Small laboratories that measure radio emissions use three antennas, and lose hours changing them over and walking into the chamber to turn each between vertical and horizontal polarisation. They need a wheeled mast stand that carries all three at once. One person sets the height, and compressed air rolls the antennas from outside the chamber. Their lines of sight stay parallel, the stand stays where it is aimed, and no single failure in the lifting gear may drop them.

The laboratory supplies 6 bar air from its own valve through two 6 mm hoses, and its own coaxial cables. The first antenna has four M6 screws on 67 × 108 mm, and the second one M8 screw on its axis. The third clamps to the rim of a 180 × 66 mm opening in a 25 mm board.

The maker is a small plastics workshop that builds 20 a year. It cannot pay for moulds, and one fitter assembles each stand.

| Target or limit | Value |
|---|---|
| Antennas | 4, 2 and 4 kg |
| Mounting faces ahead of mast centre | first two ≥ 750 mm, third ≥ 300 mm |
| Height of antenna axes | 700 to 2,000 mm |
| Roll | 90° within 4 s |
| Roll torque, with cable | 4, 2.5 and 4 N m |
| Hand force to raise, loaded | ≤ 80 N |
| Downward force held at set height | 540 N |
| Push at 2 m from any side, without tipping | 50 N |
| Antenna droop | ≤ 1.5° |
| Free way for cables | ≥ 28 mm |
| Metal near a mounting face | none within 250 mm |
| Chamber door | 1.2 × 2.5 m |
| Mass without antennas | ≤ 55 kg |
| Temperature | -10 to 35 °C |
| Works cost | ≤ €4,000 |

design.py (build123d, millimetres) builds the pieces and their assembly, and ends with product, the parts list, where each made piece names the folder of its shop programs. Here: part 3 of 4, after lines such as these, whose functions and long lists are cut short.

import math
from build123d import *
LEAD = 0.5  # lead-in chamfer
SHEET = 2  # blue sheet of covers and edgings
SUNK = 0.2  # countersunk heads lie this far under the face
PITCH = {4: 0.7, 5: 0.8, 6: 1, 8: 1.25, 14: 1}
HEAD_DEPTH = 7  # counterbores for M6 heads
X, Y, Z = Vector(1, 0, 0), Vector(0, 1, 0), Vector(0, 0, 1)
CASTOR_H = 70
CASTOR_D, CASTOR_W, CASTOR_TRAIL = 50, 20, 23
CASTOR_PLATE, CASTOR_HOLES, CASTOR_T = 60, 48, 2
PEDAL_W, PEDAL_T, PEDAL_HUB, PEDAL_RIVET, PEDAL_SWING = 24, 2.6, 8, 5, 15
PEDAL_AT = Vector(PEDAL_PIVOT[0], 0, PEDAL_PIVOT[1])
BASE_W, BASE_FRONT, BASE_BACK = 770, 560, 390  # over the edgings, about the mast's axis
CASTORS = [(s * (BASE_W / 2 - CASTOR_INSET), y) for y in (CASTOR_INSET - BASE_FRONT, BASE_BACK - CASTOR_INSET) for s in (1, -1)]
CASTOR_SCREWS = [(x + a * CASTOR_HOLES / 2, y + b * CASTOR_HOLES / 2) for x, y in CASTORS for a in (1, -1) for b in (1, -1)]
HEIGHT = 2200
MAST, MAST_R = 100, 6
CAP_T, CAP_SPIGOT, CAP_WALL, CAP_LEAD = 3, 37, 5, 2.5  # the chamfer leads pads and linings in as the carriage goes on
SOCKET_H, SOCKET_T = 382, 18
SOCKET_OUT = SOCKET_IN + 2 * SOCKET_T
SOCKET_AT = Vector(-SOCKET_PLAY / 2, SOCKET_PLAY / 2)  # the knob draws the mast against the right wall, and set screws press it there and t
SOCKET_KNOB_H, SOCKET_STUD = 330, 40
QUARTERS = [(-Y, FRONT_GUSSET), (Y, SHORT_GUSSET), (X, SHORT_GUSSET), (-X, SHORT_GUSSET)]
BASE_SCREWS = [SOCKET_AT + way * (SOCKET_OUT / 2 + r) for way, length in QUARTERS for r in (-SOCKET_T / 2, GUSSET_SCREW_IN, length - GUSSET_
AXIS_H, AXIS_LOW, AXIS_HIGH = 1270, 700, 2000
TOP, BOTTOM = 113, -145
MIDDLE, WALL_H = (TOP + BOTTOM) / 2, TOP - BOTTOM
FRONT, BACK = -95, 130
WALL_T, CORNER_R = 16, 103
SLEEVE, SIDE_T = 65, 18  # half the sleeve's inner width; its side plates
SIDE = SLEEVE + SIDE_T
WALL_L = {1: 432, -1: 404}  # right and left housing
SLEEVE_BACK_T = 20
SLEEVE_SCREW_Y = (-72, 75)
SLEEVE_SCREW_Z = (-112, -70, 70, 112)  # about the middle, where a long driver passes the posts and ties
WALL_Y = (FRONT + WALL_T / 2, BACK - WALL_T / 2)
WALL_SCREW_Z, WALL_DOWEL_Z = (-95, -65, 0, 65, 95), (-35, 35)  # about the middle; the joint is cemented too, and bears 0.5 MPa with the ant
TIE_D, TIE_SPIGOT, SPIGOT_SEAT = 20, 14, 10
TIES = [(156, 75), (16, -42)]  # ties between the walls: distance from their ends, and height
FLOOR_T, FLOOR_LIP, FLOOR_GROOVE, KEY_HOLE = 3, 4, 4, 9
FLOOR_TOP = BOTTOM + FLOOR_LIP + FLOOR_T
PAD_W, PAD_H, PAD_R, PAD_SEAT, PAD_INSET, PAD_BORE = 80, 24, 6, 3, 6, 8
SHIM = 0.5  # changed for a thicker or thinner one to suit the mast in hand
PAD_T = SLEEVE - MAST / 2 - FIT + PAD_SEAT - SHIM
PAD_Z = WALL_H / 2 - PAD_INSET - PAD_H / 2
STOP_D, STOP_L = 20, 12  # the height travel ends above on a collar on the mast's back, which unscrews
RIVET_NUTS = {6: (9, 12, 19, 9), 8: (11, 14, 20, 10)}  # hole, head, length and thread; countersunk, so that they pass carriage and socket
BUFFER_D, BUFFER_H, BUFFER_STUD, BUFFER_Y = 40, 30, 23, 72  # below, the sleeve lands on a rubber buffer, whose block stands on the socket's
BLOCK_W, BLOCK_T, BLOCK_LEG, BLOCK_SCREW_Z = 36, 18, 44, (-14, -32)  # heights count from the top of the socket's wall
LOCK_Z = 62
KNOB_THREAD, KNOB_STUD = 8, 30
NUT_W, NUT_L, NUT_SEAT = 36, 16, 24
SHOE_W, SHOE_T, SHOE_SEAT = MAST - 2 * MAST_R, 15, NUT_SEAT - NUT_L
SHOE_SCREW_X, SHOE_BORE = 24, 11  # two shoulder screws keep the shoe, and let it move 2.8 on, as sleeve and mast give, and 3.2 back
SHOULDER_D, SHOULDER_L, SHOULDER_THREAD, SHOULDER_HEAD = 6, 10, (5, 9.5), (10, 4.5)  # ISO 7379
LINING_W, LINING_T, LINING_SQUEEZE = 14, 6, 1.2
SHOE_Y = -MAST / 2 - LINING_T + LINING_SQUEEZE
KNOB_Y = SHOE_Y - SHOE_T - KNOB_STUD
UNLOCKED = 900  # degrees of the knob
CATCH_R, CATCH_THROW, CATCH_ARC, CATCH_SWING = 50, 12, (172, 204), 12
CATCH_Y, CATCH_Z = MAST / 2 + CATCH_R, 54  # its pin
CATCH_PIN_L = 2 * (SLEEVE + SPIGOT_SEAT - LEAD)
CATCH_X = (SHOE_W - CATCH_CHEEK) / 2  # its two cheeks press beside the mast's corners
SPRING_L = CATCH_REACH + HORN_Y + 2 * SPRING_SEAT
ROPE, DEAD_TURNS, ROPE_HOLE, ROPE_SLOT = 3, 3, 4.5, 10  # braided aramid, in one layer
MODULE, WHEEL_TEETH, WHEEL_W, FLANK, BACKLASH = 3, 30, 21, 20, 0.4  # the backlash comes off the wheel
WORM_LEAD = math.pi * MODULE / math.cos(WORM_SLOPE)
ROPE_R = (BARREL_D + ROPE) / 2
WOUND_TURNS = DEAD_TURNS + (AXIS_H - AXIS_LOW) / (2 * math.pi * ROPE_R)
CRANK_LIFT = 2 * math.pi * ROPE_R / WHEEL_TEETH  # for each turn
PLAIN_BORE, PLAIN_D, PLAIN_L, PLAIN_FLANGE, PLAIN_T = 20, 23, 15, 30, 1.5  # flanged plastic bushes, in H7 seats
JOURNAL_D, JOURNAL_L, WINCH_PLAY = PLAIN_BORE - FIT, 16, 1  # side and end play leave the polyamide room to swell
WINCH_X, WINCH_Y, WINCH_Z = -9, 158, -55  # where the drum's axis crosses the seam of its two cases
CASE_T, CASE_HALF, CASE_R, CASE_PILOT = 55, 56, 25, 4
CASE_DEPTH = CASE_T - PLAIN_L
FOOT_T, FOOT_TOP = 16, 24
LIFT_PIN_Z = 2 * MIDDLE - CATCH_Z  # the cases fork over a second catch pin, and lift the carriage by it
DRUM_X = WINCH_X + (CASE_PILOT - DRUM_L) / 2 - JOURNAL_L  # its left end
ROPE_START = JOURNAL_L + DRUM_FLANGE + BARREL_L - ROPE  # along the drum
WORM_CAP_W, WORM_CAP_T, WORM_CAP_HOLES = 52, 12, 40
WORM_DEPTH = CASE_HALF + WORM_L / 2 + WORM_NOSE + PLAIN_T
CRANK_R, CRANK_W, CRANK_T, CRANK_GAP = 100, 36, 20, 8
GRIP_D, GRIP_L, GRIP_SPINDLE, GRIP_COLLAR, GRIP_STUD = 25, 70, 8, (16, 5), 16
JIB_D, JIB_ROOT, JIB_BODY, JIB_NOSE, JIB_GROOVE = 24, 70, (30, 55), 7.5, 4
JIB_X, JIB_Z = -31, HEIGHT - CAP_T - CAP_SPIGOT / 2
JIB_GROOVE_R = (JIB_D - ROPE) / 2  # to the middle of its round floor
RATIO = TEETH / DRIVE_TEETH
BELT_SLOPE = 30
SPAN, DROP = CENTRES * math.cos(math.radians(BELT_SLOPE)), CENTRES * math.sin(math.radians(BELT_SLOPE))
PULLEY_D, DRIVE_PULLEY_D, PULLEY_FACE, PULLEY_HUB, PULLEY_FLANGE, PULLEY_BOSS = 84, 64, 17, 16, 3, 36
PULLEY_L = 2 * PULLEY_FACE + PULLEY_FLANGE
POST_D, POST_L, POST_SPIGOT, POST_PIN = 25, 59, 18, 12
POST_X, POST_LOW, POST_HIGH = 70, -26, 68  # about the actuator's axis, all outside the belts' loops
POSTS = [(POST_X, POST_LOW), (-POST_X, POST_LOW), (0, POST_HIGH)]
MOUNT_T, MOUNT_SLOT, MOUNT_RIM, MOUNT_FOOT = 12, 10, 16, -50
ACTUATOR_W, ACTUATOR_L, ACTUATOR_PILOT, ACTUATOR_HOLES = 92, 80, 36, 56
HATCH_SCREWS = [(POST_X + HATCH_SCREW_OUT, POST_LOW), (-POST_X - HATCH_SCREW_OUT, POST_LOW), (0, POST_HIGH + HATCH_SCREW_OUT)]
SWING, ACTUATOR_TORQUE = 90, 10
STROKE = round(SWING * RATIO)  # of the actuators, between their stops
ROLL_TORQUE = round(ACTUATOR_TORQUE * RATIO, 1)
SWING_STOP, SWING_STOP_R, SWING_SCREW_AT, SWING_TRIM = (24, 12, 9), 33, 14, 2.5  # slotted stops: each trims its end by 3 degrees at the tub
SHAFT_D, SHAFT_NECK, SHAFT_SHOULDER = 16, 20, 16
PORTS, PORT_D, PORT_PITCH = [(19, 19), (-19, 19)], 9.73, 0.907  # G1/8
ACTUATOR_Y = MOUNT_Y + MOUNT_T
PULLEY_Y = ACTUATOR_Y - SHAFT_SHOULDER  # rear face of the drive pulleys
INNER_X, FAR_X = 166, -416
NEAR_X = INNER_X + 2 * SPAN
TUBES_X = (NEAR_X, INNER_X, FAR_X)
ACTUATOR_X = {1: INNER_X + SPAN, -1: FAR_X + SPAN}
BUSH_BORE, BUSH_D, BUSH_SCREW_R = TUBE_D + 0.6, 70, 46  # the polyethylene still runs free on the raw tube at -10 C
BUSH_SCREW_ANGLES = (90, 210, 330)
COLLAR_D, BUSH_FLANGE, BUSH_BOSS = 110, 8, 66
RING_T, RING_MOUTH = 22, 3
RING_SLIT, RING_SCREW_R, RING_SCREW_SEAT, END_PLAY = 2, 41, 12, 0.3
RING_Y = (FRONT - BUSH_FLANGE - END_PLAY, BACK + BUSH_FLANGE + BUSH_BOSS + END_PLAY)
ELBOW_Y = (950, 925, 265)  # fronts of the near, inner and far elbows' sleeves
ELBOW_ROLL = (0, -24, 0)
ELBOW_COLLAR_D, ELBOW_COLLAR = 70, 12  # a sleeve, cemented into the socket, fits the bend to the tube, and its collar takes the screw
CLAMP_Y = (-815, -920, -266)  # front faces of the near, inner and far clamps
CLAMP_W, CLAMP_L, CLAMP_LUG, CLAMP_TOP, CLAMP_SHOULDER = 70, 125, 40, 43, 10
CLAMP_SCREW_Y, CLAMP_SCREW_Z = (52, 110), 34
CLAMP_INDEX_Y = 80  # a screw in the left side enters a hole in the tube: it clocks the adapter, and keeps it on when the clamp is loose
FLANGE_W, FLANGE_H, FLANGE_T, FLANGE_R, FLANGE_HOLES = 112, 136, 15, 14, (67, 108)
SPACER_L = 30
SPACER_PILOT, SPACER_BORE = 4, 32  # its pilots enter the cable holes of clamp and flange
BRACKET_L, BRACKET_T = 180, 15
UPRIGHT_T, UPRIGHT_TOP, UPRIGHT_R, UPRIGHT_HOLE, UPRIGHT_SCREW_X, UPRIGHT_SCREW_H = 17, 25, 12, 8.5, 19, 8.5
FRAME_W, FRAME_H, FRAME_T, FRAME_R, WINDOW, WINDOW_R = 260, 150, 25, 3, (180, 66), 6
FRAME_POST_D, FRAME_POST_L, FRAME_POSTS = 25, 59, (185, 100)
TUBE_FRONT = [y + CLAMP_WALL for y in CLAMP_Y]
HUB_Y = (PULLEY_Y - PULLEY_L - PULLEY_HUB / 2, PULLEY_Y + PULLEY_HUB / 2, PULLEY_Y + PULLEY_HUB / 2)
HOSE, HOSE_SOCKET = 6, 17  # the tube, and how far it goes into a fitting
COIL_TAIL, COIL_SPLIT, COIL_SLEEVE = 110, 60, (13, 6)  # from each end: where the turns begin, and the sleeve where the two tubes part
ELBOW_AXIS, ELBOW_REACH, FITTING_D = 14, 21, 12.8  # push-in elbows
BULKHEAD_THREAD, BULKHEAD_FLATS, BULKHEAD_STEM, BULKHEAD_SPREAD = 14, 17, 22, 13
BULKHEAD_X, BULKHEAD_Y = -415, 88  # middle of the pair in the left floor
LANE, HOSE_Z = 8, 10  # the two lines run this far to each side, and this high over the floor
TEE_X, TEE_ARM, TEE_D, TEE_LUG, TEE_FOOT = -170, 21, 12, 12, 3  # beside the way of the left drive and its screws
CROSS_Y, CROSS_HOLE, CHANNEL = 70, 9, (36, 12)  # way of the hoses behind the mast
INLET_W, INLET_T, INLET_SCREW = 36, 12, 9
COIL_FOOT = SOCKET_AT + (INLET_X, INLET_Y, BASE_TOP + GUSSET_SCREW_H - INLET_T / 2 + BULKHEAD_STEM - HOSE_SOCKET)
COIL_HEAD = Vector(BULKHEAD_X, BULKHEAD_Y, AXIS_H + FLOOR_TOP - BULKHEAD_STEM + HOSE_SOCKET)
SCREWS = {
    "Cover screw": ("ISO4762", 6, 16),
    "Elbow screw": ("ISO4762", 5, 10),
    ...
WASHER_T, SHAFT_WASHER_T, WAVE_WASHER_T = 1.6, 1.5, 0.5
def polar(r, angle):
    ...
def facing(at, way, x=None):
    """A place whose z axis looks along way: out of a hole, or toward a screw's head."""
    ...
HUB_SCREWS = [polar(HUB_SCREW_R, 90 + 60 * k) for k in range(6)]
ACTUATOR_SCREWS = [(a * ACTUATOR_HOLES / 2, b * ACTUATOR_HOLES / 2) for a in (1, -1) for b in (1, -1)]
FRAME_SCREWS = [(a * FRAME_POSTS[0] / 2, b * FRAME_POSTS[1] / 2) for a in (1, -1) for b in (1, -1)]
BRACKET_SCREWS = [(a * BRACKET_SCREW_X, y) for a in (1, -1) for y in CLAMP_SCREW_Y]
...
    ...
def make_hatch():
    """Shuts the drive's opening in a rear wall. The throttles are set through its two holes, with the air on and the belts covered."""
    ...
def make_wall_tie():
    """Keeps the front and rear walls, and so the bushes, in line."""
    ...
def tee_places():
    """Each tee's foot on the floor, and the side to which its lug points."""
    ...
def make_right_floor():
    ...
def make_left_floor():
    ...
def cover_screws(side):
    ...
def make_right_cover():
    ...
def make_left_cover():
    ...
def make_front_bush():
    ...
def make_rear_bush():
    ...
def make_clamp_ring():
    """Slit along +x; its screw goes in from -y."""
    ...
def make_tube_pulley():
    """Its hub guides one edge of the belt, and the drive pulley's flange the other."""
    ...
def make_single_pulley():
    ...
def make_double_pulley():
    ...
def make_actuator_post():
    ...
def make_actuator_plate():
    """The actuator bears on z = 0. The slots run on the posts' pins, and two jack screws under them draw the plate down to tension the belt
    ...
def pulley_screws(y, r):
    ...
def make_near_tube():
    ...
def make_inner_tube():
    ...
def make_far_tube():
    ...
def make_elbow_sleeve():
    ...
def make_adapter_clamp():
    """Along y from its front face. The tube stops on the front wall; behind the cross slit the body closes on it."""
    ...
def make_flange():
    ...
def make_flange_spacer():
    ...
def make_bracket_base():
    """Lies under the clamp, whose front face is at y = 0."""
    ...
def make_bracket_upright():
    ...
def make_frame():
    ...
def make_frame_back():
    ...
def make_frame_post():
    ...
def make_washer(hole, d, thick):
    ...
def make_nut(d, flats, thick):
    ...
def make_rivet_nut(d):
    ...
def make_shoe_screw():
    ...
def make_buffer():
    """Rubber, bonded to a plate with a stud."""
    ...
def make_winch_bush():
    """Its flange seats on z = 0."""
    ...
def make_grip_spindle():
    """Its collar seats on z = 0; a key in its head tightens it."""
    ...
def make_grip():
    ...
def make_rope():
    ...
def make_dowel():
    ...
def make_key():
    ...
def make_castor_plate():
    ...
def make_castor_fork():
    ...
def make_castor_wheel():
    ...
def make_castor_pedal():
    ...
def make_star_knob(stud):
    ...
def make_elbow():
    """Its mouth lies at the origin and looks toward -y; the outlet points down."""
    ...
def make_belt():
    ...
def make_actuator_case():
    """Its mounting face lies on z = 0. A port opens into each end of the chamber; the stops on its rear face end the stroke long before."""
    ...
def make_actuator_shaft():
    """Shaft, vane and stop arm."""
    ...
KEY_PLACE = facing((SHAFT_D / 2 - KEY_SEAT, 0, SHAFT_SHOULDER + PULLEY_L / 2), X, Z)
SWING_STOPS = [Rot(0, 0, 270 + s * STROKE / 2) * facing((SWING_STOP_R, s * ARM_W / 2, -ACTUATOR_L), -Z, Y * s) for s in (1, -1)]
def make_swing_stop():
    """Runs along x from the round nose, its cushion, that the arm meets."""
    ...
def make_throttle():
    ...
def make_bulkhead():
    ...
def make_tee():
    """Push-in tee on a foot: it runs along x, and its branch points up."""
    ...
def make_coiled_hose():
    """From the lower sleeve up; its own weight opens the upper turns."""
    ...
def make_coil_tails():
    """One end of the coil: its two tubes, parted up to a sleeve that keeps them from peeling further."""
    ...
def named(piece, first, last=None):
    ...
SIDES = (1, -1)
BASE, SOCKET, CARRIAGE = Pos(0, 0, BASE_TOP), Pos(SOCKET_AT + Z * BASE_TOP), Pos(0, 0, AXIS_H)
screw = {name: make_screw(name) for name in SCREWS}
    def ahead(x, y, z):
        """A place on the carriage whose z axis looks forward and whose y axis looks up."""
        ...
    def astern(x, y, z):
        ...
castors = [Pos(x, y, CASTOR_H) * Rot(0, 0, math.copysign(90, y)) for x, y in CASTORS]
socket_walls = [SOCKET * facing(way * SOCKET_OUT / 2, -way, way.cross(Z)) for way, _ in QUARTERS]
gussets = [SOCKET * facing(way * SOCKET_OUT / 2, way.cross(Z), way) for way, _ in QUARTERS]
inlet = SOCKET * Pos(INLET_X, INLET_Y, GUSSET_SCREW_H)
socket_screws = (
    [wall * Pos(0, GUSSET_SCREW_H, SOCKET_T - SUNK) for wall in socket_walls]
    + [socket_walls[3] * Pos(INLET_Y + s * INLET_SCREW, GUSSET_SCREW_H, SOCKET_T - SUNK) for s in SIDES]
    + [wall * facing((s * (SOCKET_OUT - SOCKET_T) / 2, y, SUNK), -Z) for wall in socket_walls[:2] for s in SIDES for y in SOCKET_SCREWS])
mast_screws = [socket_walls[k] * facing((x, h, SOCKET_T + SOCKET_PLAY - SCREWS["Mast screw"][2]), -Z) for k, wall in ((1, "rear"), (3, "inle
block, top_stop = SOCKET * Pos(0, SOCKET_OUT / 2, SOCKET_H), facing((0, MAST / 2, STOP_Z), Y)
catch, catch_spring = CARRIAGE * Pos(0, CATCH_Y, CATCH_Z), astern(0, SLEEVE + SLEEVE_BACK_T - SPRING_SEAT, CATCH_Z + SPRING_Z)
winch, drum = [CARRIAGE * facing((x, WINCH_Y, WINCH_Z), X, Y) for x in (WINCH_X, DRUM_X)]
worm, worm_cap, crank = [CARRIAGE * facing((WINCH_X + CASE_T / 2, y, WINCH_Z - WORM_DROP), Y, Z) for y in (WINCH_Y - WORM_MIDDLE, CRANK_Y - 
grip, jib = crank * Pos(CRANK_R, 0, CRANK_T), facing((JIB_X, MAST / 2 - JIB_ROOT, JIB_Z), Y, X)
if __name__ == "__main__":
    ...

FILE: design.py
    winch_bushes = [winch * facing((0, 0, CASE_DEPTH), -Z), worm * Pos(0, 0, JOURNAL_L - PLAIN_T), winch * Pos(0, 0, CASE_PILOT - CASE_DEPTH), worm_cap * facing((0, 0, 0), -Z)]
    pads = [CARRIAGE * facing(way * (SLEEVE + PAD_SEAT) + Z * (MIDDLE + z), -way, way.cross(Z)) for way in (X, -X, -Y, Y) for z in (PAD_Z, -PAD_Z)]
    covers = [CARRIAGE * Pos(s * SIDE, (FRONT + BACK) / 2, 0) * Rot(0, 0, 90 - 90 * s) for s in SIDES]
    front_bushes = [ahead(x, FRONT + WALL_T, 0) for x in TUBES_X]
    rear_bushes = [astern(x, BACK - WALL_T, 0) for x in TUBES_X]
    rings = [place for x in TUBES_X for place in (CARRIAGE * facing((x, RING_Y[0], 0), -Y, -Z), CARRIAGE * facing((x, RING_Y[1], 0), Y, -Z))]
    actuators = [ahead(ACTUATOR_X[s], ACTUATOR_Y, -DROP) for s in SIDES]
    hatches = [astern(ACTUATOR_X[s], BACK, -DROP) for s in SIDES]
    swing_stops = [place * stop for place in actuators for stop in SWING_STOPS]
    throttles = [place * facing((*port, -ACTUATOR_L), -Z, way) for place, ways in zip(actuators, ((Y, -X), (X, Y))) for port, way in zip(PORTS, ways)]
    tees = [CARRIAGE * Pos(at + Z * FLOOR_TOP) * Rot(0, 0, 90 - 90 * s) for at, s in tee_places()]

    bulkheads = ([inlet * facing((s * BULKHEAD_SPREAD, 0, -INLET_T / 2), -Z, Y) for s in SIDES]
                 + [CARRIAGE * Pos(BULKHEAD_X, BULKHEAD_Y - s * BULKHEAD_SPREAD, FLOOR_TOP) for s in SIDES])
    belts = [ahead(ACTUATOR_X[s], PULLEY_Y - y, -DROP) * Rot(0, 0, turn) for s, y, turn in (
        (1, PULLEY_L - PULLEY_FACE / 2, BELT_SLOPE), (1, PULLEY_FACE / 2, 180 - BELT_SLOPE), (-1, PULLEY_FACE / 2, 180 - BELT_SLOPE))]
    tube_pulleys = [astern(NEAR_X, HUB_Y[0] - PULLEY_HUB / 2, 0), ahead(INNER_X, HUB_Y[1] + PULLEY_HUB / 2, 0), ahead(FAR_X, HUB_Y[2] + PULLEY_HUB / 2, 0)]
    elbows = [CARRIAGE * Pos(x, y, 0) * Rot(0, roll, 0) for x, y, roll in zip(TUBES_X, ELBOW_Y, ELBOW_ROLL)]
    clamps = [CARRIAGE * Pos(x, y, 0) for x, y in zip(TUBES_X, CLAMP_Y)]
    flange = ahead(NEAR_X, CLAMP_Y[0] - SPACER_L, 0)
    upright = ahead(INNER_X, CLAMP_Y[1] + CLAMP_L - BRACKET_L, 0)
    frame_back = ahead(FAR_X, CLAMP_Y[2], 0)
    frame = frame_back * Pos(0, 0, FRAME_T + FRAME_POST_L)
    elbow_screws = [place * facing((0, ELBOW_COLLAR / 2, -ELBOW_COLLAR_D / 2), -Z) for place in elbows]
    socket_knob = BASE * facing((MAST / 2 + SOCKET_T, 0, SOCKET_KNOB_H), X)

    castor_plate, castor_fork, castor_wheel, castor_pedal = make_castor_plate(), make_castor_fork(), make_castor_wheel(), make_castor_pedal()
    side_edging, end_edging, corner_angle, hatch = make_side_edging(), make_end_edging(), make_corner_angle(), make_hatch()
    short_gusset, short_edging, side_plate, slide_pad, dowel = make_short_gusset(), make_short_gusset_edging(), make_side_plate(), make_slide_pad(), make_dowel()
    front_bush, rear_bush, ring, tube_pulley, belt, tie = make_front_bush(), make_rear_bush(), make_clamp_ring(), make_tube_pulley(), make_belt(), make_wall_tie()
    case, shaft, key, mount, post = make_actuator_case(), make_actuator_shaft(), make_key(), make_actuator_plate(), make_actuator_post()
    throttle, tee, bulkhead, swing_stop = make_throttle(), make_tee(), make_bulkhead(), make_swing_stop()
    shim, lining, shoe_screw, catch_lining = make_pad_shim(), make_shoe_lining(), make_shoe_screw(), make_catch_lining()
    catch_pin, winch_bush = make_catch_pin(), make_winch_bush()
    elbow, elbow_sleeve, clamp, frame_post = make_elbow(), make_elbow_sleeve(), make_adapter_clamp(), make_frame_post()
    mount_washer, shaft_washer, wave_washer = make_washer(6.4, 18, WASHER_T), make_washer(5.3, 25, SHAFT_WASHER_T), make_washer(6.4, 12, WAVE_WASHER_T)
    tee_nut, bulkhead_nut, tails = make_nut(4, 7, 3.2), make_nut(BULKHEAD_THREAD, BULKHEAD_FLATS, 2.5), make_coil_tails()

    assembly = Compound(children=[
        Pos(0, 0, CASTOR_H + SHEET) * make_base_plate(),  # Base plate-1
        Pos(0, 0, CASTOR_H) * make_base_bottom(),  # Base bottom-1
        *[Pos(s * (BASE_W - SHEET) / 2, (BASE_BACK - BASE_FRONT) / 2, CASTOR_H) * Rot(0, 0, 90) * side_edging for s in SIDES],  # Side edging
        *[Pos(0, y, CASTOR_H) * end_edging for y in (SHEET / 2 - BASE_FRONT, BASE_BACK - SHEET / 2)],  # End edging
        *[place * castor_plate for place in castors],  # Castor plate
        *[place * castor_fork for place in castors],  # Castor fork
        *[place * castor_wheel for place in castors],  # Castor wheel
        *[place * castor_pedal for place in castors],  # Castor pedal
        *[facing((x, y, CASTOR_H - CASTOR_T), -Z) * wave_washer for x, y in CASTOR_SCREWS],  # Castor washer
        *[facing((x, y, CASTOR_H - CASTOR_T - WAVE_WASHER_T), -Z) * screw["Castor screw"] for x, y in CASTOR_SCREWS],  # Castor screw
        socket_walls[0] * make_socket_wall(),  # Socket wall-1
        socket_walls[1] * make_socket_rear_wall(),  # Socket rear wall-1
        socket_walls[2] * make_socket_knob_wall(),  # Socket knob wall-1
        socket_walls[3] * make_socket_inlet_wall(),  # Socket inlet wall-1
        gussets[0] * make_front_gusset(),  # Front gusset-1
        *[place * short_gusset for place in gussets[1:]],  # Short gusset
        gussets[0] * make_front_gusset_edging(),  # Front gusset edging-1
        *[place * short_edging for place in gussets[1:]],  # Short gusset edging
        *[place * screw["Socket screw"] for place in socket_screws],  # Socket screw
        *[facing(p + Z * (CASTOR_H + SHEET + HEAD_DEPTH), -Z) * screw["Base screw"] for p in BASE_SCREWS],  # Base screw
        *[SOCKET * Rot(0, 0, 90 * k) * Pos(-SOCKET_OUT / 2 - SHEET, -SOCKET_OUT / 2 - SHEET, 0) * corner_angle for k in range(4)],  # Corner angle
        SOCKET * Pos(0, 0, SOCKET_H) * make_socket_rim(),  # Socket rim-1
        inlet * make_inlet_bracket(),  # Inlet bracket-1
        socket_knob * make_washer(8.4, 16, WASHER_T),  # Knob washer-1
        socket_knob * Pos(0, 0, WASHER_T) * make_star_knob(SOCKET_STUD),  # Socket knob-1
        *[place * screw["Mast screw"] for place in mast_screws],  # Mast screw
        BASE * make_mast(),  # Mast-1
        socket_knob * Pos(0, 0, -SOCKET_T) * make_rivet_nut(KNOB_THREAD),  # Knob nut-1
        facing((0, 0, HEIGHT - CAP_T), -Z, X) * make_mast_cap(),  # Mast cap-1
        block * make_buffer_block(),  # Buffer block-1
        *[block * facing((0, BLOCK_T, z), Y) * screw["Block screw"] for z in BLOCK_SCREW_Z],  # Block screw
        Pos(SOCKET_AT.X, BUFFER_Y, AXIS_LOW + BOTTOM - BUFFER_H) * make_buffer(),  # Buffer-1
        top_stop * make_rivet_nut(6),  # Rivet nut-1
        top_stop * make_stop_collar(),  # Stop collar-1
        top_stop * Pos(0, 0, STOP_L - HEAD_DEPTH) * screw["Stop screw"],  # Stop screw-1
        jib * make_jib(),  # Jib-1
        facing((-MAST / 2, 0, JIB_Z), -X) * screw["Jib screw"],  # Jib screw-1

        *[CARRIAGE * facing((s * SIDE, 0, MIDDLE), -X * s, Y) * side_plate for s in SIDES],  # Side plate
        astern(0, FRONT, MIDDLE) * make_sleeve_front(),  # Sleeve front-1
        ahead(0, SLEEVE + SLEEVE_BACK_T, MIDDLE) * make_sleeve_back(),  # Sleeve back-1
        *[CARRIAGE * facing((s * SIDE, y, MIDDLE + z), X * s) * screw["Sleeve screw"] for s in SIDES for y in SLEEVE_SCREW_Y for z in SLEEVE_SCREW_Z],  # Sleeve screw
        *[place * shim for place in pads],  # Pad shim
        *[place * Pos(0, 0, SHIM) * slide_pad for place in pads],  # Slide pad
        *[place * Pos(0, 0, SHIM + PAD_T - PAD_BORE) * screw["Pad screw"] for place in pads],  # Pad screw
        astern(0, -SLEEVE - NUT_SEAT, LOCK_Z) * make_nut_block(),  # Nut block-1
        ahead(0, SHOE_Y, LOCK_Z) * make_lock_shoe(),  # Lock shoe-1
        *[astern(s * (MAST / 2 - MAST_R - LINING_W / 2), SHOE_Y, LOCK_Z) * Rot(0, 0, 90) * lining for s in SIDES],  # Shoe lining
        *[astern(s * SHOE_SCREW_X, -SLEEVE - SHOE_SEAT, LOCK_Z) * shoe_screw for s in SIDES],  # Shoe screw
        ahead(0, KNOB_Y, LOCK_Z) * make_star_knob(KNOB_STUD),  # Star knob-1
        catch * make_catch(),  # Catch-1
        *[catch * Pos(s * CATCH_X, 0, 0) * catch_lining for s in SIDES],  # Catch lining
        *[CARRIAGE * facing((-CATCH_PIN_L / 2, CATCH_Y, z), X) * catch_pin for z in (CATCH_Z, LIFT_PIN_Z)],  # Catch pin
        catch_spring * make_catch_spring(),  # Catch spring-1
        winch * make_gear_case(),  # Gear case-1
        winch * make_drum_case(),  # Drum case-1
        *[winch * place * screw["Winch screw"] for place in case_screws(-FOOT_T) + foot_screws(1) + foot_screws(-1)],  # Winch screw
        *[place * winch_bush for place in winch_bushes],  # Winch bush
        drum * make_winch_drum(),  # Winch drum-1
        drum * Pos(0, 0, ROPE_START) * make_rope(),  # Rope-1
        worm * make_worm(),  # Worm-1
        worm_cap * make_worm_cap(),  # Worm cap-1
        *[worm_cap * place * Pos(0, 0, PLAIN_L) * screw["Worm cap screw"] for place in GridLocations(WORM_CAP_HOLES, WORM_CAP_HOLES, 2, 2)],  # Worm cap screw
        crank * make_crank(),  # Crank-1
        crank * facing((0, -CRANK_W / 2, CRANK_T / 2), -Y) * screw["Crank screw"],  # Crank screw-1
        grip * make_grip_spindle(),  # Grip spindle-1
        grip * make_grip(),  # Grip-1
        astern(SIDE, FRONT, 0) * make_right_front_wall(),  # Right front wall-1
        ahead(SIDE, BACK, 0) * make_right_rear_wall(),  # Right rear wall-1
        astern(-SIDE, FRONT, 0) * make_left_front_wall(),  # Left front wall-1
        ahead(-SIDE, BACK, 0) * make_left_rear_wall(),  # Left rear wall-1
        *[CARRIAGE * facing((s * (SLEEVE + 1), y, MIDDLE + z), X * s) * dowel for s in SIDES for y in WALL_Y for z in WALL_DOWEL_Z],  # Dowel
        *[CARRIAGE * facing((s * (SLEEVE + HEAD_DEPTH), y, MIDDLE + z), -X * s) * screw["Wall screw"] for s in SIDES for y in WALL_Y for z in WALL_SCREW_Z],  # Wall screw
        *[astern(s * (SIDE + WALL_L[s] - u), FRONT + WALL_T - SPIGOT_SEAT + LEAD, z) * tie for s in SIDES for u, z in TIES],  # Wall tie
        CARRIAGE * Pos(SIDE, 0, FLOOR_TOP) * make_right_floor(),  # Right floor-1
        CARRIAGE * Pos(-SIDE, 0, FLOOR_TOP) * make_left_floor(),  # Left floor-1
        covers[0] * make_right_cover(),  # Right cover-1
        covers[1] * make_left_cover(),  # Left cover-1
        *[place * hole * screw["Cover screw"] for place, s in zip(covers, SIDES) for hole in cover_screws(s)],  # Cover screw
        *[place * hatch for place in hatches],  # Hatch
        *[place * Pos(x, y, SHEET) * screw["Hatch screw"] for place in hatches for x, y in HATCH_SCREWS],  # Hatch screw
        *[place * front_bush for place in front_bushes],  # Front bush
        *[place * rear_bush for place in rear_bushes],  # Rear bush
        *[place * Pos(*polar(BUSH_SCREW_R, a), WALL_T + BUSH_FLANGE - SUNK) * screw["Bush screw"] for place in front_bushes + rear_bushes for a in BUSH_SCREW_ANGLES],  # Bush screw

        *[place * facing((x, y, MOUNT_T + POST_L + SPIGOT_SEAT - LEAD), -Z) * post for place in actuators for x, y in POSTS],  # Actuator post
        *[place * mount for place in actuators],  # Actuator plate
        *[place * facing((x, y, 0), -Z) * mount_washer for place in actuators for x, y in POSTS],  # Mount washer
        *[place * facing((x, y, -WASHER_T), -Z) * screw["Mount screw"] for place in actuators for x, y in POSTS],  # Mount screw
        *[place * facing((s * POST_X, POST_LOW - POST_PIN / 2 - SCREWS["Jack screw"][2], MOUNT_T / 2), -Y) * screw["Jack screw"] for place in actuators for s in SIDES],  # Jack screw
        *[place * case for place in actuators],  # Actuator case
        *[place * shaft for place in actuators],  # Actuator shaft
        *[place * swing_stop for place in swing_stops],  # Swing stop
        *[place * Pos(SWING_SCREW_AT, 0, SWING_STOP[2]) * screw["Swing screw"] for place in swing_stops],  # Swing screw
        *[place * Pos(x, y, MOUNT_T - HEAD_DEPTH) * screw["Actuator screw"] for place in actuators for x, y in ACTUATOR_SCREWS],  # Actuator screw
        *[place * KEY_PLACE * key for place in actuators],  # Key
        actuators[0] * Pos(0, 0, SHAFT_SHOULDER) * make_double_pulley(),  # Double pulley-1
        actuators[1] * Pos(0, 0, SHAFT_SHOULDER) * make_single_pulley(),  # Single pulley-1
        *[place * Pos(0, 0, SHAFT_SHOULDER + PULLEY_L) * shaft_washer for place in actuators],  # Shaft washer
        *[place * Pos(0, 0, SHAFT_SHOULDER + PULLEY_L + SHAFT_WASHER_T) * screw["Shaft screw"] for place in actuators],  # Shaft screw
        *[place * belt for place in belts],  # Belt
        *[place * throttle for place in throttles],  # Throttle
        *[place * tee for place in tees],  # Tee
        *[place * Pos(0, TEE_LUG, TEE_FOOT) * screw["Tee screw"] for place in tees],  # Tee screw
        *[place * facing((0, TEE_LUG, -FLOOR_T), -Z) * tee_nut for place in tees],  # Tee nut
        *[place * bulkhead for place in bulkheads],  # Bulkhead
        *[place * facing((0, 0, -panel), -Z) * bulkhead_nut for place, panel in zip(bulkheads, (INLET_T, INLET_T, FLOOR_T, FLOOR_T))],  # Bulkhead nut
        *[place * tails for place in (Pos(COIL_FOOT), facing(COIL_HEAD, -Z, Y))],  # Coil tails
        Pos(COIL_FOOT) * make_coiled_hose(),  # Coiled hose-1

        CARRIAGE * Pos(NEAR_X, TUBE_FRONT[0], 0) * make_near_tube(),  # Near tube-1
        CARRIAGE * Pos(INNER_X, TUBE_FRONT[1], 0) * make_inner_tube(),  # Inner tube-1
        CARRIAGE * Pos(FAR_X, TUBE_FRONT[2], 0) * make_far_tube(),  # Far tube-1
        *[place * tube_pulley for place in tube_pulleys],  # Tube pulley
        *[CARRIAGE * Pos(x, 0, 0) * hole * screw["Pulley screw"] for x, y in zip(TUBES_X, HUB_Y) for hole in pulley_screws(y, PULLEY_D / 2)],  # Pulley screw
        *[place * ring for place in rings],  # Clamp ring
        *[place * facing((RING_SCREW_R, -RING_SCREW_SEAT, RING_T / 2), -Y) * screw["Ring screw"] for place in rings],  # Ring screw
        *[place * Pos(0, ELBOW_COLLAR, 0) * elbow for place in elbows],  # Elbow
        *[place * facing((0, 0, 0), Y, -Z) * elbow_sleeve for place in elbows],  # Elbow sleeve
        *[place * screw["Elbow screw"] for place in elbow_screws],  # Elbow screw
        *[place * clamp for place in clamps],  # Adapter clamp
        *[place * facing((CLAMP_LUG / 2, y, CLAMP_SCREW_Z), X) * screw["Clamp screw"] for place in clamps for y in CLAMP_SCREW_Y],  # Clamp screw
        *[place * facing((-CLAMP_W / 2, CLAMP_INDEX_Y, 0), -X) * screw["Index screw"] for place in clamps],  # Index screw
        ahead(NEAR_X, CLAMP_Y[0] + SPACER_PILOT, 0) * make_flange_spacer(),  # Flange spacer-1
        flange * make_flange(),  # Flange-1
        *[flange * Pos(x, y, FLANGE_T - SUNK) * screw["Flange screw"] for x, y in HUB_SCREWS],  # Flange screw
        clamps[1] * Pos(0, 0, -CLAMP_W / 2) * make_bracket_base(),  # Bracket base-1
        *[clamps[1] * facing((x, y, SUNK - CLAMP_W / 2 - BRACKET_T), -Z) * screw["Bracket screw"] for x, y in BRACKET_SCREWS],  # Bracket screw
        upright * make_bracket_upright(),  # Bracket upright-1
        *[upright * Pos(s * UPRIGHT_SCREW_X, UPRIGHT_SCREW_H - CLAMP_W / 2 - BRACKET_T, UPRIGHT_T - SUNK) * screw["Upright screw"] for s in SIDES],  # Upright screw
        frame_back * make_frame_back(),  # Frame back-1
        *[frame_back * Pos(x, y, FRAME_T) * frame_post for x, y in FRAME_SCREWS],  # Frame post
        frame * make_frame(),  # Frame-1
        *[frame_back * Pos(x, y, FRAME_T - SUNK) * screw["Frame screw"] for x, y in HUB_SCREWS],  # Frame screw
        *[frame_back * facing((x, y, SUNK), -Z) * screw["Frame screw"] for x, y in FRAME_SCREWS],  # Frame screw
        *[frame * Pos(x, y, FRAME_T - SUNK) * screw["Frame screw"] for x, y in FRAME_SCREWS],  # Frame screw
    ])

    WHITE, BLUE, CREAM, GREY, DARK = "#f6f6f4 plastic", "#1232e6 plastic", "#e4e1d6 plastic", "#545c6b plastic", "#3a3f4b plastic"
    PVC, ACETAL, GRP = "PVC", "acetal (POM)", "PBT-GF30"
    MADE = {
        (PVC, WHITE): ["Base plate", "Base bottom", "Socket wall", "Socket rear wall", "Socket knob wall", "Socket inlet wall", "Front gusset", "Short gusset", "Inlet bracket", "Buffer block",
                       "Sleeve front", "Sleeve back", "Right front wall", "Right rear wall", "Left front wall", "Left rear wall", "Right floor", "Left floor", "Hatch",
                       "Gear case", "Drum case", "Worm cap"],
        (PVC, BLUE): ["Side edging", "End edging", "Front gusset edging", "Short gusset edging", "Corner angle", "Socket rim", "Side plate", "Right cover", "Left cover"],
        (PVC, GREY): ["Wall tie", "Actuator post", "Actuator plate", "Adapter clamp", "Flange spacer", "Flange", "Bracket base", "Bracket upright", "Frame back", "Frame post", "Frame", "Crank"],
        (PVC, CREAM): ["Mast cap"],
        (PVC, DARK): ["Elbow sleeve"],
        (GRP, CREAM): ["Mast", "Near tube", "Inner tube", "Far tube", "Lock shoe", "Catch pin", "Jib"],
        ("PA6", WHITE): ["Worm"],
        ("PET", WHITE): ["Pad shim"],
        ("PA12", WHITE): ["Catch"],
        ("stainless steel 304", "stainless steel"): ["Catch spring"],
        ("rubber EPDM", "black rubber"): ["Shoe lining", "Catch lining"],
        (ACETAL, WHITE): ["Stop collar", "Nut block", "Clamp ring", "Tube pulley", "Double pulley", "Single pulley", "Winch drum"],
        ("HDPE", WHITE): ["Slide pad", "Front bush", "Rear bush"],  # bearing polyethylene, which runs dry on the glass-polyester with a friction of 0.15
    }
    STEEL_SCREWS, FILLED_SCREWS = ("Castor screw", "Shaft screw", "Swing screw", "Stop screw"), ("Wall screw", "Upright screw", "Winch screw", "Crank screw")
    GRIP = "revolving handle 25 x 70, M8 stud, polyamide"
    CASTOR = "swivel castor with brake, 50 x 20 rubber, plate 60 x 60, 40 kg"
    COIL, HOSE_BLUE = "polyurethane air hose, twin 4 mm tube, self-retracting, 10 bar", "#1c55e0 plastic"
    ACTUATOR = "pneumatic vane rotary actuator, size 32, 270 degrees, with adjustable cushioned stops, double-acting, 10 N m at 6 bar, G1/8"

    def thread(male, d, start, end, pitch=None):
        return {"male": male, "d": d, "pitch": pitch or PITCH[d], "from": list(start), "to": list(end)}

    def put(copies, way, travel):
        return {"put": [copies] if isinstance(copies, str) else copies, "from": list(way), "travel": travel}

    def each(copies, places, travel):
        """One step for each screw or fitting, along its own axis."""
        return [put(copy, Plane(place).z_dir, travel) for copy, place in zip(copies, places)]

    TUBES = ["Near tube-1", "Inner tube-1", "Far tube-1"]
    ROLLS = ["near", "inner", "far"]
    SOCKET_WALLS = ["Socket wall-1", "Socket rear wall-1", "Socket knob wall-1", "Socket inlet wall-1"]
    GUSSETS = ["Front gusset-1", *named("Short gusset", 1, 3)]
    GUSSET_EDGINGS = ["Front gusset edging-1", *named("Short gusset edging", 1, 3)]
    HANDS = ["Right", "Left"]
    DRIVE_PULLEYS = ["Double pulley-1", "Single pulley-1"]
    ADAPTERS = [
        ["Flange spacer-1", "Flange-1", *named("Flange screw", 1, 6)],
        ["Bracket base-1", "Bracket upright-1", *named("Bracket screw", 1, 4), *named("Upright screw", 1, 2)],
        ["Frame back-1", "Frame-1", *named("Frame post", 1, 4), *named("Frame screw", 1, 14)],
    ]
    ON_CARRIAGE = {
        "Side plate": 2, "Sleeve front": 1, "Sleeve back": 1, "Sleeve screw": 16, "Pad shim": 8, "Slide pad": 8, "Pad screw": 8,
        "Nut block": 1, "Lock shoe": 1, "Shoe lining": 2, "Shoe screw": 2, "Catch pin": 2, "Catch spring": 1,
        "Gear case": 1, "Drum case": 1, "Winch screw": 6, "Winch bush": 4, "Worm cap": 1, "Worm cap screw": 4,
        "Right front wall": 1, "Right rear wall": 1, "Left front wall": 1, "Left rear wall": 1, "Wall tie": 4, "Dowel": 8, "Wall screw": 20, "Right floor": 1, "Left floor": 1,
        "Right cover": 1, "Left cover": 1, "Cover screw": 20, "Hatch": 2, "Hatch screw": 6, "Front bush": 3, "Rear bush": 3, "Bush screw": 18, "Actuator post": 6, "Actuator plate": 2,
        "Mount washer": 6, "Mount screw": 6, "Jack screw": 4, "Actuator case": 2, "Swing stop": 4, "Swing screw": 4, "Actuator screw": 8,
        "Belt": 3, "Throttle": 4, "Tee": 2, "Tee screw": 2, "Tee nut": 2,
    }

    def quarter_steps(k):
        way = QUARTERS[k][0]
        steps = [{"put": [SOCKET_WALLS[k]]}, put(GUSSETS[k], way, 30), put(f"Socket screw-{k + 1}", -way, 40), put(GUSSET_EDGINGS[k], (way + Z).normalized(), 40)]
        if k == 3:
            steps += [put("Inlet bracket-1", -X, 30), put(named("Socket screw", 5, 6), X, 40), put(named("Bulkhead", 1, 2), -Z, 40), put(named("Bulkhead nut", 1, 2), Z, 30)]
        return [{"group": f"quarter {k + 1}", "steps": steps}, put(f"@quarter {k + 1}", Z, 20) if k > 1 else {"put": [f"@quarter {k + 1}"], "path": [[0, 0, 10], list(way * 30)]}]

    def pad_steps(k, way):
        return [put(named(piece, 2 * k + 1, 2 * k + 2), way, 30) for piece in ("Pad shim", "Slide pad", "Pad screw")]

    def drive_steps(k):
        """A drive goes in through its hatch, straight onto its posts."""
        n = k + 1
        drive = [
            {"put": [f"Actuator case-{n}", f"Actuator shaft-{n}", *named("Swing stop", 2 * k + 1, 2 * k + 2)]},
            put(named("Swing screw", 2 * k + 1, 2 * k + 2), Y, 20), put(named("Throttle", 2 * k + 1, 2 * k + 2), Y, 20),
            put(f"Actuator plate-{n}", -Y, 70), put(named("Actuator screw", 4 * k + 1, 4 * k + 4), -Y, 30),
            put(f"Key-{n}", X, 15), put(DRIVE_PULLEYS[k], -Y, 50), put(f"Shaft washer-{n}", -Y, 10), put(f"Shaft screw-{n}", -Y, 20)]
        return [{"group": f"{HANDS[k]} drive", "steps": drive}, put(f"@{HANDS[k]} drive", Y, BACK - FRONT)]

    def tension_steps(k):
        """With the belts on, the jack screws go in through the floor and tension them, and the mount screws lock the plate."""
        return [put(named("Jack screw", 2 * k + 1, 2 * k + 2), -Z, 40), *[put(named(piece, 3 * k + 1, 3 * k + 3), Y, BACK + 40) for piece in ("Mount washer", "Mount screw")]]

    def housing_steps(k):
        hand, out, n = HANDS[k], X * SIDES[k], k + 1
        first, last = (1, 2) if k == 0 else (3, 3)
        front = [
            {"put": [f"{hand} front wall-1"]}, put(named("Front bush", first, last), -Y, 30), put(named("Bush screw", 3 * first - 2, 3 * last), -Y, 30),
            put(named("Actuator post", 3 * k + 1, 3 * k + 3), Y, 20)]
        rear = [{"put": [f"{hand} rear wall-1"]}, put(named("Rear bush", first, last), Y, 30), put(named("Bush screw", 3 * first + 7, 3 * last + 9), Y, 30)]
        steps = [
            {"put": [f"Side plate-{n}"]}, *pad_steps(k, -out), put(named("Dowel", 4 * k + 1, 4 * k + 4), out, 25),
            {"group": f"{hand} walls", "steps": [*front, put(named("Wall tie", 2 * n - 1, 2 * n), Y, 20), {"group": f"{hand} rear", "steps": rear}, put(f"@{hand} rear", Y, 30)]},
            put(f"@{hand} walls", out, 30),
            put(named("Wall screw", 10 * k + 1, 10 * k + 10), -out, 40)]
        return {"group": f"{hand} housing", "steps": steps}

    def tube_steps(k):
        """The endless belt is looped over both pulleys before the tube goes through."""
        n = k + 1
        return [
            put(f"Tube pulley-{n}", Z, 180), {"put": [f"Belt-{n}"], "in_place": "threaded"}, put(TUBES[k], Y, BACK + 100 - TUBE_FRONT[k]),
            *each(named("Pulley screw", 2 * k + 1, 2 * k + 2), pulley_screws(0, 1), 25),
            put(f"Clamp ring-{2 * k + 1}", -Y, RING_Y[0] - TUBE_FRONT[k] + 10), put(f"Clamp ring-{2 * k + 2}", Y, ELBOW_Y[k] - RING_Y[1] + 50),
            *each(named("Ring screw", 2 * k + 1, 2 * k + 2), [place * facing((0, 0, 0), -Y) for place in rings[2 * k:2 * k + 2]], 60)]

    WINCH_STEPS = [
        {"put": ["Gear case-1"]}, put("Winch bush-1", -X, CASE_T + 5), put("Winch bush-2", Y, WORM_DEPTH + 20),
        put("Winch drum-1", -X, CASE_T + 5), {"put": ["Rope-1"], "in_place": "wound"},
        {"group": "drum case", "steps": [{"put": ["Drum case-1"]}, put("Winch bush-3", X, CASE_T + 5)]}, put("@drum case", -X, CASE_T + 5), put(named("Winch screw", 1, 3), -X, 70),
        {**put("Worm-1", Y, WORM_DEPTH + 20), "lead": WORM_LEAD, "at": list(worm.position)},  # it is screwed in past the wheel
        {"group": "worm cap", "steps": [{"put": ["Worm cap-1"]}, put("Winch bush-4", -Y, 20)]}, put("@worm cap", Y, 45), put(named("Worm cap screw", 1, 4), Y, 30)]

    ADAPTER_STEPS = [
        [put("Flange spacer-1", -Y, 20), put("Flange-1", -Y, 20), put(named("Flange screw", 1, 6), -Y, 70)],
        [put("Bracket base-1", -Z, 20), put(named("Bracket screw", 1, 4), -Z, 35), put("Bracket upright-1", -Y, 20), put(named("Upright screw", 1, 2), -Y, 40)],
        [put("Frame back-1", -Y, 20), put(named("Frame screw", 1, 6), -Y, 50), put(named("Frame post", 1, 4), -Y, 20), put(named("Frame screw", 7, 10), Y, 50),
         put("Frame-1", -Y, 20), put(named("Frame screw", 11, 14), -Y, 50)],
    ]

    def fitting_steps(k):
        n = k + 1
        return [
            {"group": f"{ROLLS[k]} adapter", "steps": [{"put": [f"Adapter clamp-{n}"]}, *ADAPTER_STEPS[k]]}, put(f"@{ROLLS[k]} adapter", -Y, 110),
            put(f"Index screw-{n}", -X, 20), put(named("Clamp screw", 2 * k + 1, 2 * k + 2), X, 45),
            {"group": f"{ROLLS[k]} elbow", "steps": [{"put": [f"Elbow-{n}"]}, put(f"Elbow sleeve-{n}", -Y, 45)]}, put(f"@{ROLLS[k]} elbow", Y, 60),
            *each([f"Elbow screw-{n}"], [elbow_screws[k]], 20)]

    def mouth(place, at, way, into):
        """A hose's end, pushed into a fitting."""
        plane = Plane(place)
        point = plane.from_local_coords(Vector(at) - way * (HOSE_SOCKET - 2))
        return ["carriage", list(point), list((plane.from_local_coords(way) - plane.origin) * (-1 if into else 1))]

    def via(x, y, z, way):
        return ["carriage", [x, y, AXIS_H + z], list(way)]

    def hose(*points):
        return {"d": HOSE, "finish": HOSE_BLUE, "through": list(points)}

    def tee_mouth(k, way, into):
        own = way * tee_places()[k][1] if way.X else way
        return mouth(tees[k], Z * HOSE_Z + own * TEE_ARM, own, into)

    def port(k):
        return mouth(throttles[k], (ELBOW_REACH, 0, ELBOW_AXIS), X, True)

    def crossing(z):
        return [via(s * (SIDE + 4), CROSS_Y, MIDDLE + z, X) for s in (-1, 1)]

    PORT_Y, PORT_Z = ACTUATOR_Y + ACTUATOR_L + ELBOW_AXIS, PORTS[0][1] - DROP
    LANES = [BULKHEAD_Y - LANE, BULKHEAD_Y + LANE]
    # Supply: air at 6 bar, from a 5/2 valve outside the chamber, by two hoses to the bulkheads on the socket. There is nothing electric on the stand.
    # Line A: bulkhead 1, coil, bulkhead 3, tee 1, the port toward +x in each actuator's rear face. Line B: bulkhead 2, coil, bulkhead 4, tee 2, the other ports.
    # One line fills while the other vents; reversing the valve rolls all three tubes back. The throttles meter both ways, so the first stroke after venting is slow too.
    HOSES = [
        *[hose(mouth(bulkheads[2 + k], (ELBOW_REACH, 0, ELBOW_AXIS), X, False), via(BULKHEAD_X + 80, LANES[k], FLOOR_TOP + HOSE_Z, X), tee_mouth(k, -X, True)) for k in (0, 1)],
        hose(tee_mouth(0, Z, False), via(TEE_X, LANES[0], PORT_Z - 36, Z), via(TEE_X - 36, PORT_Y, PORT_Z, -X), port(2)),
        hose(tee_mouth(1, Z, False), via(TEE_X, LANES[1], -30, Z), via(-264, PORT_Y + 5, 9, -X), via(ACTUATOR_X[-1] + PORTS[1][0], PORT_Y, -30, -Z), port(3)),
        hose(tee_mouth(0, X, False), via(TEE_X + 26, LANES[0], FLOOR_TOP + HOSE_Z, X), via(-116, CROSS_Y + 2, -66, Z), *crossing(LANE),
             via(INNER_X, PORT_Y - 6, 44, X), via(ACTUATOR_X[1] - 40, PORT_Y, 36, X), via(ACTUATOR_X[1] + PORTS[0][0], PORT_Y, -30, -Z), port(0)),
        hose(tee_mouth(1, X, False), via(TEE_X + 26, LANES[1], FLOOR_TOP + HOSE_Z, X), via(-116, PORT_Y, -76, Z), *crossing(-LANE),
             via(INNER_X, PORT_Y - 6, -56, X), via(ACTUATOR_X[1] - 55, PORT_Y, PORT_Z, X), port(1)),
    ]

    # The rope's free length, from the drum up to its spliced eye round the jib.
    EYE, EYE_R = Vector(JIB_X, WINCH_Y - ROPE_R, JIB_Z), JIB_GROOVE_R - (JIB_GROOVE - ROPE) / 2
    LEAVES = DRUM_X + ROPE_START - WOUND_TURNS * ROPE
    HOIST = {"d": ROPE, "finish": CREAM, "through": [
        ["drum", [LEAVES, EYE.Y, AXIS_H + WINCH_Z], list(Z)], via(LEAVES, EYE.Y, WINCH_Z + CASE_HALF, Z), ["stand", list(EYE - Z * 2 * JIB_D), list(Z)],
        *[["stand", list(EYE + out * EYE_R), list(way)] for out, way in ((X, Z), (Z, -X), (-X, -Z))], ["stand", list(EYE - Z * 2 * JIB_D), list(-Z)]]}
    TRAVEL, RELEASED = [AXIS_LOW - AXIS_H, AXIS_HIGH - AXIS_H], {"lock": UNLOCKED, "catch": CATCH_SWING}

    product = {
        "name": "Three-antenna stand with pneumatic polarisation",
        "yearly": 20,
        "pieces": {
            **{name: {"folder": name.lower().replace(" ", "_"), "material": material, "finish": finish} for (material, finish), names in MADE.items() for name in names},
            **{name: {"bought": f"{standard} M{d}x{length}", **({} if name in STEEL_SCREWS else {"material": "PA6-GF30" if name in FILLED_SCREWS else "PA6", "finish": GREY if name == "Clamp screw" else WHITE})}
               for name, (standard, d, length) in SCREWS.items()},
            "Castor washer": {"bought": "DIN137 M6"},
            "Knob washer": {"bought": "NYLON M8"},
            "Mount washer": {"bought": "plastic washer M6, 6.4 x 18 x 1.6, wide, nylon", "material": "PA6", "finish": WHITE, "grams": 0.4},
            "Shaft washer": {"bought": "large or penny washer M5, 25 x 1.5, zinc steel", "material": "zinc steel", "finish": "zinc steel", "grams": 5.5},
            "Dowel": {"bought": "pultruded glass-fibre pin 6 x 30", "material": "glass-fibre polyester", "finish": CREAM, "grams": 1.6},
            "Key": {"bought": "parallel key DIN6885 A 5 x 5 x 25, steel C45", "material": "steel C45", "finish": "bright steel", "grams": 4.7},
            "Castor plate": {"bought": CASTOR, "material": "zinc steel", "finish": "zinc steel", "grams": 86},
            "Castor fork": {"bought": CASTOR, "material": "zinc steel", "finish": "zinc steel", "grams": 111},
            "Castor wheel": {"bought": CASTOR, "material": "rubber", "finish": "#9b9ba0 plastic", "grams": 33},
            "Castor pedal": {"bought": CASTOR, "material": "zinc steel", "finish": "black lacquer", "grams": 26},
            **{name: {"bought": f"star knob 40, M8x{stud} stud, DIN 6336", "material": "PA6-GF30", "finish": "#5d6068 plastic", "grams": grams,
                      "threads": [thread(True, KNOB_THREAD, (0, 0, 0), (0, 0, -stud))]} for name, stud, grams in (("Star knob", KNOB_STUD, 33), ("Socket knob", SOCKET_STUD, 37))},
            "Shoe screw": {"bought": "shoulder screw 6 x 10, M5, polyamide", "material": "PA6", "finish": WHITE, "grams": 0.9,
                           "threads": [thread(True, SHOULDER_THREAD[0], (0, 0, 0), (0, 0, -SHOULDER_THREAD[1]))]},
            "Buffer": {"bought": "rubber buffer 40 x 30 M8, one stud 23 mm", "material": "rubber", "finish": "black rubber", "grams": 70,
                       "threads": [thread(True, 8, (0, 0, 0), (0, 0, -BUFFER_STUD))]},
            "Winch bush": {"bought": "flanged plain bush 20 x 23 x 16.5, flange 30, plastic", "material": "filled pa6 with solid lubricant", "finish": "dark grey plastic", "grams": 3.06},
            "Rope": {"bought": "braided aramid rope 3 mm, 2.7 m, breaks at 7 kN, with one spliced eye", "material": "aramid rope", "finish": CREAM, "grams": 19},
            "Grip spindle": {"bought": GRIP, "material": "zinc steel", "finish": "zinc steel", "grams": 47, "threads": [thread(True, GRIP_SPINDLE, (0, 0, 0), (0, 0, -GRIP_STUD))]},
            "Grip": {"bought": GRIP, "material": "PA6", "finish": "black plastic", "grams": 34},
            "Elbow": {"bought": "PVC pipe bend 90 degrees, d 63, two cement sockets", "material": PVC, "finish": DARK, "grams": 310},
            "Belt": {"bought": "timing belt HTD 5M, 15 wide, endless, 520 long, 104 teeth, polyurethane with aramid cords", "material": "rubber PU", "finish": "black rubber", "grams": 27, "flexible": True},
            "Actuator case": {"bought": ACTUATOR, "material": "aluminium", "finish": "aluminium", "grams": 740,
                              "threads": [*[thread(False, 6, (x, y, 0), (x, y, -13)) for x, y in ACTUATOR_SCREWS],
                                          *[thread(False, 5, *[(place * Pos(SWING_SCREW_AT, 0, z)).position for z in (0, -9)]) for place in SWING_STOPS],
                                          *[thread(False, PORT_D, (x, y, -ACTUATOR_L), (x, y, 8 - ACTUATOR_L), PORT_PITCH) for x, y in PORTS]]},
            "Actuator shaft": {"bought": ACTUATOR, "material": "steel", "finish": "bright steel", "grams": 215,
                               "threads": [thread(False, 5, (0, 0, SHAFT_SHOULDER + PULLEY_L - LEAD), (0, 0, SHAFT_SHOULDER + PULLEY_L - LEAD - 13))]},
            "Swing stop": {"bought": ACTUATOR, "material": "steel", "finish": "bright steel", "grams": 12},
            "Throttle": {"bought": "push-in elbow with two-way throttle, G1/8, 6 mm tube, 10 bar", "material": "PBT", "finish": "black plastic", "grams": 18,
                         "threads": [thread(True, PORT_D, (0, 0, 0), (0, 0, -6), PORT_PITCH)]},
            "Tee": {"bought": "push-in tee with foot, 6 mm tube, 10 bar", "material": "PBT", "finish": "black plastic", "grams": 8},
            "Bulkhead": {"bought": "push-in bulkhead elbow M14x1, 6 mm to 4 mm tube, 10 bar", "material": "PBT", "finish": "black plastic", "grams": 20,
                         "threads": [thread(True, BULKHEAD_THREAD, (0, 0, 0), (0, 0, -BULKHEAD_STEM))]},
            "Tee nut": {"bought": "ISO4032 M4", "material": "PA6", "finish": WHITE},
            **{name: {"bought": f"blind rivet nut M{d}, countersunk head, sheet 3.5-6.5, steel", "material": "zinc steel", "finish": "zinc steel", "grams": grams,
                      "threads": [thread(False, d, (0, 0, RIVET_NUTS[d][3] - RIVET_NUTS[d][2]), (0, 0, -RIVET_NUTS[d][2]))]} for name, d, grams in (("Rivet nut", 6, 4.7), ("Knob nut", 8, 6.5))},
            "Bulkhead nut": {"bought": "thin panel nut M14x1, hexagon 17, 2.5 thick, brass", "material": "brass", "finish": "nickel", "grams": 2.3,
                             "threads": [thread(False, BULKHEAD_THREAD, (0, 0, 0), (0, 0, 2.5))]},
            "Coiled hose": {"bought": COIL, "material": "TPU", "finish": HOSE_BLUE, "grams": 60, "flexible": True},
            "Coil tails": {"bought": COIL, "material": "TPU", "finish": HOSE_BLUE, "grams": 4, "flexible": True},
        },
        "bodies": {
            "stand": ["Base plate-1"],
            "carriage": [*[copy for piece, count in ON_CARRIAGE.items() for copy in named(piece, 1, count)], *named("Bulkhead", 3, 4), *named("Bulkhead nut", 3, 4), "Coil tails-2"],
            "lock knob": ["Star knob-1"],
            "catch": ["Catch-1", *named("Catch lining", 1, 2)],
            "drum": ["Winch drum-1", "Rope-1"],
            "crank": ["Worm-1", "Crank-1", "Crank screw-1", "Grip spindle-1"],
            "grip": ["Grip-1"],
            **{f"{hand.lower()} rotor": [f"Actuator shaft-{k + 1}", f"Key-{k + 1}", DRIVE_PULLEYS[k], f"Shaft washer-{k + 1}", f"Shaft screw-{k + 1}"] for k, hand in enumerate(HANDS)},
            **{f"{roll} tube": [TUBES[k], *ADAPTERS[k], *[f"{piece}-{k + 1}" for piece in ("Tube pulley", "Elbow", "Elbow sleeve", "Elbow screw", "Adapter clamp", "Index screw")],
                                *[copy for piece in ("Pulley screw", "Clamp ring", "Ring screw", "Clamp screw") for copy in named(piece, 2 * k + 1, 2 * k + 2)]] for k, roll in enumerate(ROLLS)},
            **{f"{part} {n}": [f"Castor {part}-{n}"] for part in ("fork", "wheel", "pedal") for n in range(1, 5)},
        },
        "joins": [
            *[[copy, "Base plate-1", "glue"] for copy in ("Base bottom-1", *named("Side edging", 1, 2), *named("End edging", 1, 2), *SOCKET_WALLS, *GUSSETS)],
            *[[a, b, "glue"] for a, b in (*zip(GUSSETS, SOCKET_WALLS), *zip(GUSSET_EDGINGS, GUSSETS))],
            *[[wide, narrow, "glue"] for wide in SOCKET_WALLS[:2] for narrow in SOCKET_WALLS[2:]],  # solvent cement over the whole height, drawn shut by the corner screws
            *[[f"Corner angle-{k + 1}", SOCKET_WALLS[k // 2], "glue"] for k in range(4)],
            *[["Socket rim-1", wall, "glue"] for wall in SOCKET_WALLS],
            ["Mast cap-1", "Mast-1", "glue"], ["Buffer block-1", "Socket rear wall-1", "glue"], ["Bracket upright-1", "Bracket base-1", "glue"],
            ["Rivet nut-1", "Mast-1", "crimp"], ["Knob nut-1", "Mast-1", "crimp"],  # they are upset behind the wall with a setting tool
            *[[f"{piece} lining-{n}", on, "glue"] for piece, on in (("Shoe", "Lock shoe-1"), ("Catch", "Catch-1")) for n in (1, 2)],
            *[[f"Winch bush-{n}", seat, "press"] for n, seat in enumerate(("Gear case-1", "Gear case-1", "Drum case-1", "Worm cap-1"), 1)],  # sold oversize for their H7 seats
            ["Rope-1", "Winch drum-1", "linked"],
            *[[f"Elbow sleeve-{n}", f"Elbow-{n}", "glue"] for n in (1, 2, 3)],
            *[[f"{hand} {wall} wall-1", f"Side plate-{n}", "glue"] for n, hand in enumerate(HANDS, 1) for wall in ("front", "rear")],
            *[[f"Dowel-{k + 1}", f"Side plate-{k // 4 + 1}", "glue"] for k in range(8)],
            *[[f"Side plate-{n}", plate, "glue"] for n in (1, 2) for plate in ("Sleeve front-1", "Sleeve back-1")],
            *[[f"Actuator post-{k + 1}", f"{HANDS[k // 3]} front wall-1", "glue"] for k in range(6)],
            *[[copy, f"{hand} {wall} wall-1", "glue"] for n, hand in enumerate(HANDS, 1) for copy in named("Wall tie", 2 * n - 1, 2 * n) for wall in ("front", "rear")],
            *[[f"Coil tails-{k // 2 + 1}", f"Bulkhead-{k + 1}", "press"] for k in range(4)],  # pushed in by hand; the fitting's toothed collet holds it
            *[[f"Clamp ring-{k + 1}", TUBES[k // 2], "clamp"] for k in range(6)],
            *[[f"Adapter clamp-{k + 1}", TUBES[k], "clamp"] for k in range(3)],
        ],
        "joints": [
            {"name": "height", "type": "slide", "on": "stand", "moves": "carriage", "at": [0, 0, AXIS_H], "axis": [0, 0, 1], "range": TRAVEL,
             "after": RELEASED, "holds_by": ["Shoe lining-1", "Mast-1"]},
            {"name": "crank", "type": "hinge", "on": "carriage", "moves": "crank", "at": list(crank.position), "axis": [0, -1, 0], "range": [360 * end / CRANK_LIFT for end in TRAVEL],
             "after": RELEASED, "holds_by": ["Worm-1", "Winch drum-1"]},
            {"name": "drum", "type": "hinge", "on": "carriage", "moves": "drum", "at": list(winch.position), "axis": [1, 0, 0]},
            {"name": "grip", "type": "hinge", "on": "crank", "moves": "grip", "at": list(grip.position), "axis": [0, 1, 0]},
            {"name": "lock", "type": "screw", "on": "carriage", "moves": "lock knob", "at": [0, KNOB_Y, AXIS_H + LOCK_Z], "axis": [0, -1, 0], "pitch": PITCH[KNOB_THREAD],
             "range": [0, 16 * 360], "comes_out": True},
            {"name": "catch", "type": "hinge", "on": "carriage", "moves": "catch", "at": list(catch.position), "axis": [1, 0, 0], "range": [0, CATCH_SWING]},
            *[{"name": f"{roll} roll", "type": "hinge", "on": "carriage", "moves": f"{roll} tube", "at": [x, 0, AXIS_H], "axis": [0, 1, 0], "range": [0, SWING]} for roll, x in zip(ROLLS, TUBES_X)],
            *[{"name": f"{hand.lower()} actuator", "type": "hinge", "on": "carriage", "moves": f"{hand.lower()} rotor", "at": [ACTUATOR_X[s], ACTUATOR_Y, AXIS_H - DROP], "axis": [0, 1, 0], "range": [0, STROKE]}
              for hand, s in zip(HANDS, SIDES)],
            *[{"name": f"swivel {n}", "type": "hinge", "on": "stand", "moves": f"fork {n}", "at": [x, y, CASTOR_H], "axis": [0, 0, 1]} for n, (x, y) in enumerate(CASTORS, 1)],
            *[{"name": f"wheel {n}", "type": "hinge", "on": f"fork {n}", "moves": f"wheel {n}", "at": [x, y - math.copysign(CASTOR_TRAIL, y), CASTOR_D / 2], "axis": [1, 0, 0]} for n, (x, y) in enumerate(CASTORS, 1)],
            *[{"name": f"brake {n}", "type": "hinge", "on": f"fork {n}", "moves": f"pedal {n}", "at": list((place * Pos(PEDAL_AT)).position), "axis": list(-Plane(place).y_dir),
               "range": [0, PEDAL_SWING], "holds_by": [f"Castor pedal-{n}", f"Castor fork-{n}"]} for n, place in enumerate(castors, 1)],
        ],
        "stops": [
            {"joint": "height", "at": AXIS_LOW - AXIS_H, "between": ["Sleeve back-1", "Buffer-1"]},
            {"joint": "height", "at": AXIS_HIGH - AXIS_H, "between": ["Slide pad-7", "Stop collar-1"]},
            {"joint": "catch", "at": 0, "between": ["Catch lining-1", "Mast-1"]},
            {"joint": "catch", "at": CATCH_SWING, "between": ["Catch-1", "Sleeve back-1"]},
            *[{"joint": f"{hand.lower()} actuator", "at": end * STROKE, "between": [f"Actuator shaft-{k + 1}", f"Swing stop-{2 * k + 1 + end}"]} for k, hand in enumerate(HANDS) for end in (0, 1)],
        ],
        "couples": [
            {"follows": "right actuator", "drive": "near roll", "between": ["Double pulley-1", "Tube pulley-1"], "belt": "Belt-1", "ratio": RATIO},
            {"follows": "inner roll", "drive": "right actuator", "between": ["Tube pulley-2", "Double pulley-1"], "belt": "Belt-2", "ratio": 1 / RATIO},
            {"follows": "left actuator", "drive": "far roll", "between": ["Single pulley-1", "Tube pulley-3"], "belt": "Belt-3", "ratio": RATIO},
            {"follows": "drum", "drive": "crank", "between": ["Winch drum-1", "Worm-1"], "ratio": 1 / WHEEL_TEETH},
            {"follows": "height", "drive": "drum", "cable": True, "drum": "Winch drum-1", "ratio": math.radians(ROPE_R)},
        ],
        "drives": [{"joint": f"{roll} roll", "by": [f"Actuator case-{n}", f"Actuator shaft-{n}"], "rated": ROLL_TORQUE, "peak": ROLL_TORQUE, "speed": 30} for n, roll in ((1, "near"), (2, "far"))],
        "tools": [
            {"on": "Flange-1", "at": [NEAR_X, CLAMP_Y[0] - SPACER_L - FLANGE_T, AXIS_H], "payload_kg": 4},
            {"on": "Bracket upright-1", "at": [INNER_X, CLAMP_Y[1] + CLAMP_L - BRACKET_L - UPRIGHT_T, AXIS_H], "payload_kg": 2},
            {"on": "Frame-1", "at": [FAR_X, CLAMP_Y[2] - 2 * FRAME_T - FRAME_POST_L, AXIS_H], "payload_kg": 4},
        ],
        "rolls": {"along": [0, 1, 0], "wheels": [[f"wheel {n}", f"Castor wheel-{n}"] for n in range(1, 5)]},
        "springs": [
            {"copy": "Catch spring-1", "from": ["carriage", list(catch_spring.position)], "to": ["catch", list(catch_spring.position + Y * SPRING_L)]},
            {"copy": "Coiled hose-1", "from": ["stand", list(COIL_FOOT + Z * COIL_SPLIT)], "to": ["carriage", list(COIL_HEAD - Z * COIL_SPLIT)]},  # a hose that stretches with the height, and carries nothing
        ],
        "cables": [*HOSES, HOIST],
        "order": [
            {"put": ["Base plate-1"]}, put("Base bottom-1", -Z, 20),
            *[put(copy, way, 20) for copy, way in zip((*named("End edging", 1, 2), *named("Side edging", 1, 2)), (-Y, Y, X, -X))],
            *[step for k in (2, 3, 0, 1) for step in quarter_steps(k)],
            put(named("Socket screw", 7, 10), -Y, 40), put(named("Socket screw", 11, 14), Y, 40), put(named("Base screw", 1, 12), -Z, 45),
            *[put(f"Corner angle-{k + 1}", (*polar(1, 225 + 90 * k), 0), 30) for k in range(4)], put("Socket rim-1", Z, 20),
            *[put([f"Castor {part}-{n}" for part in ("plate", "fork", "wheel", "pedal")], -Z, 20) for n in range(1, 5)],
            put(named("Castor washer", 1, 16), -Z, 30), put(named("Castor screw", 1, 16), -Z, 30),
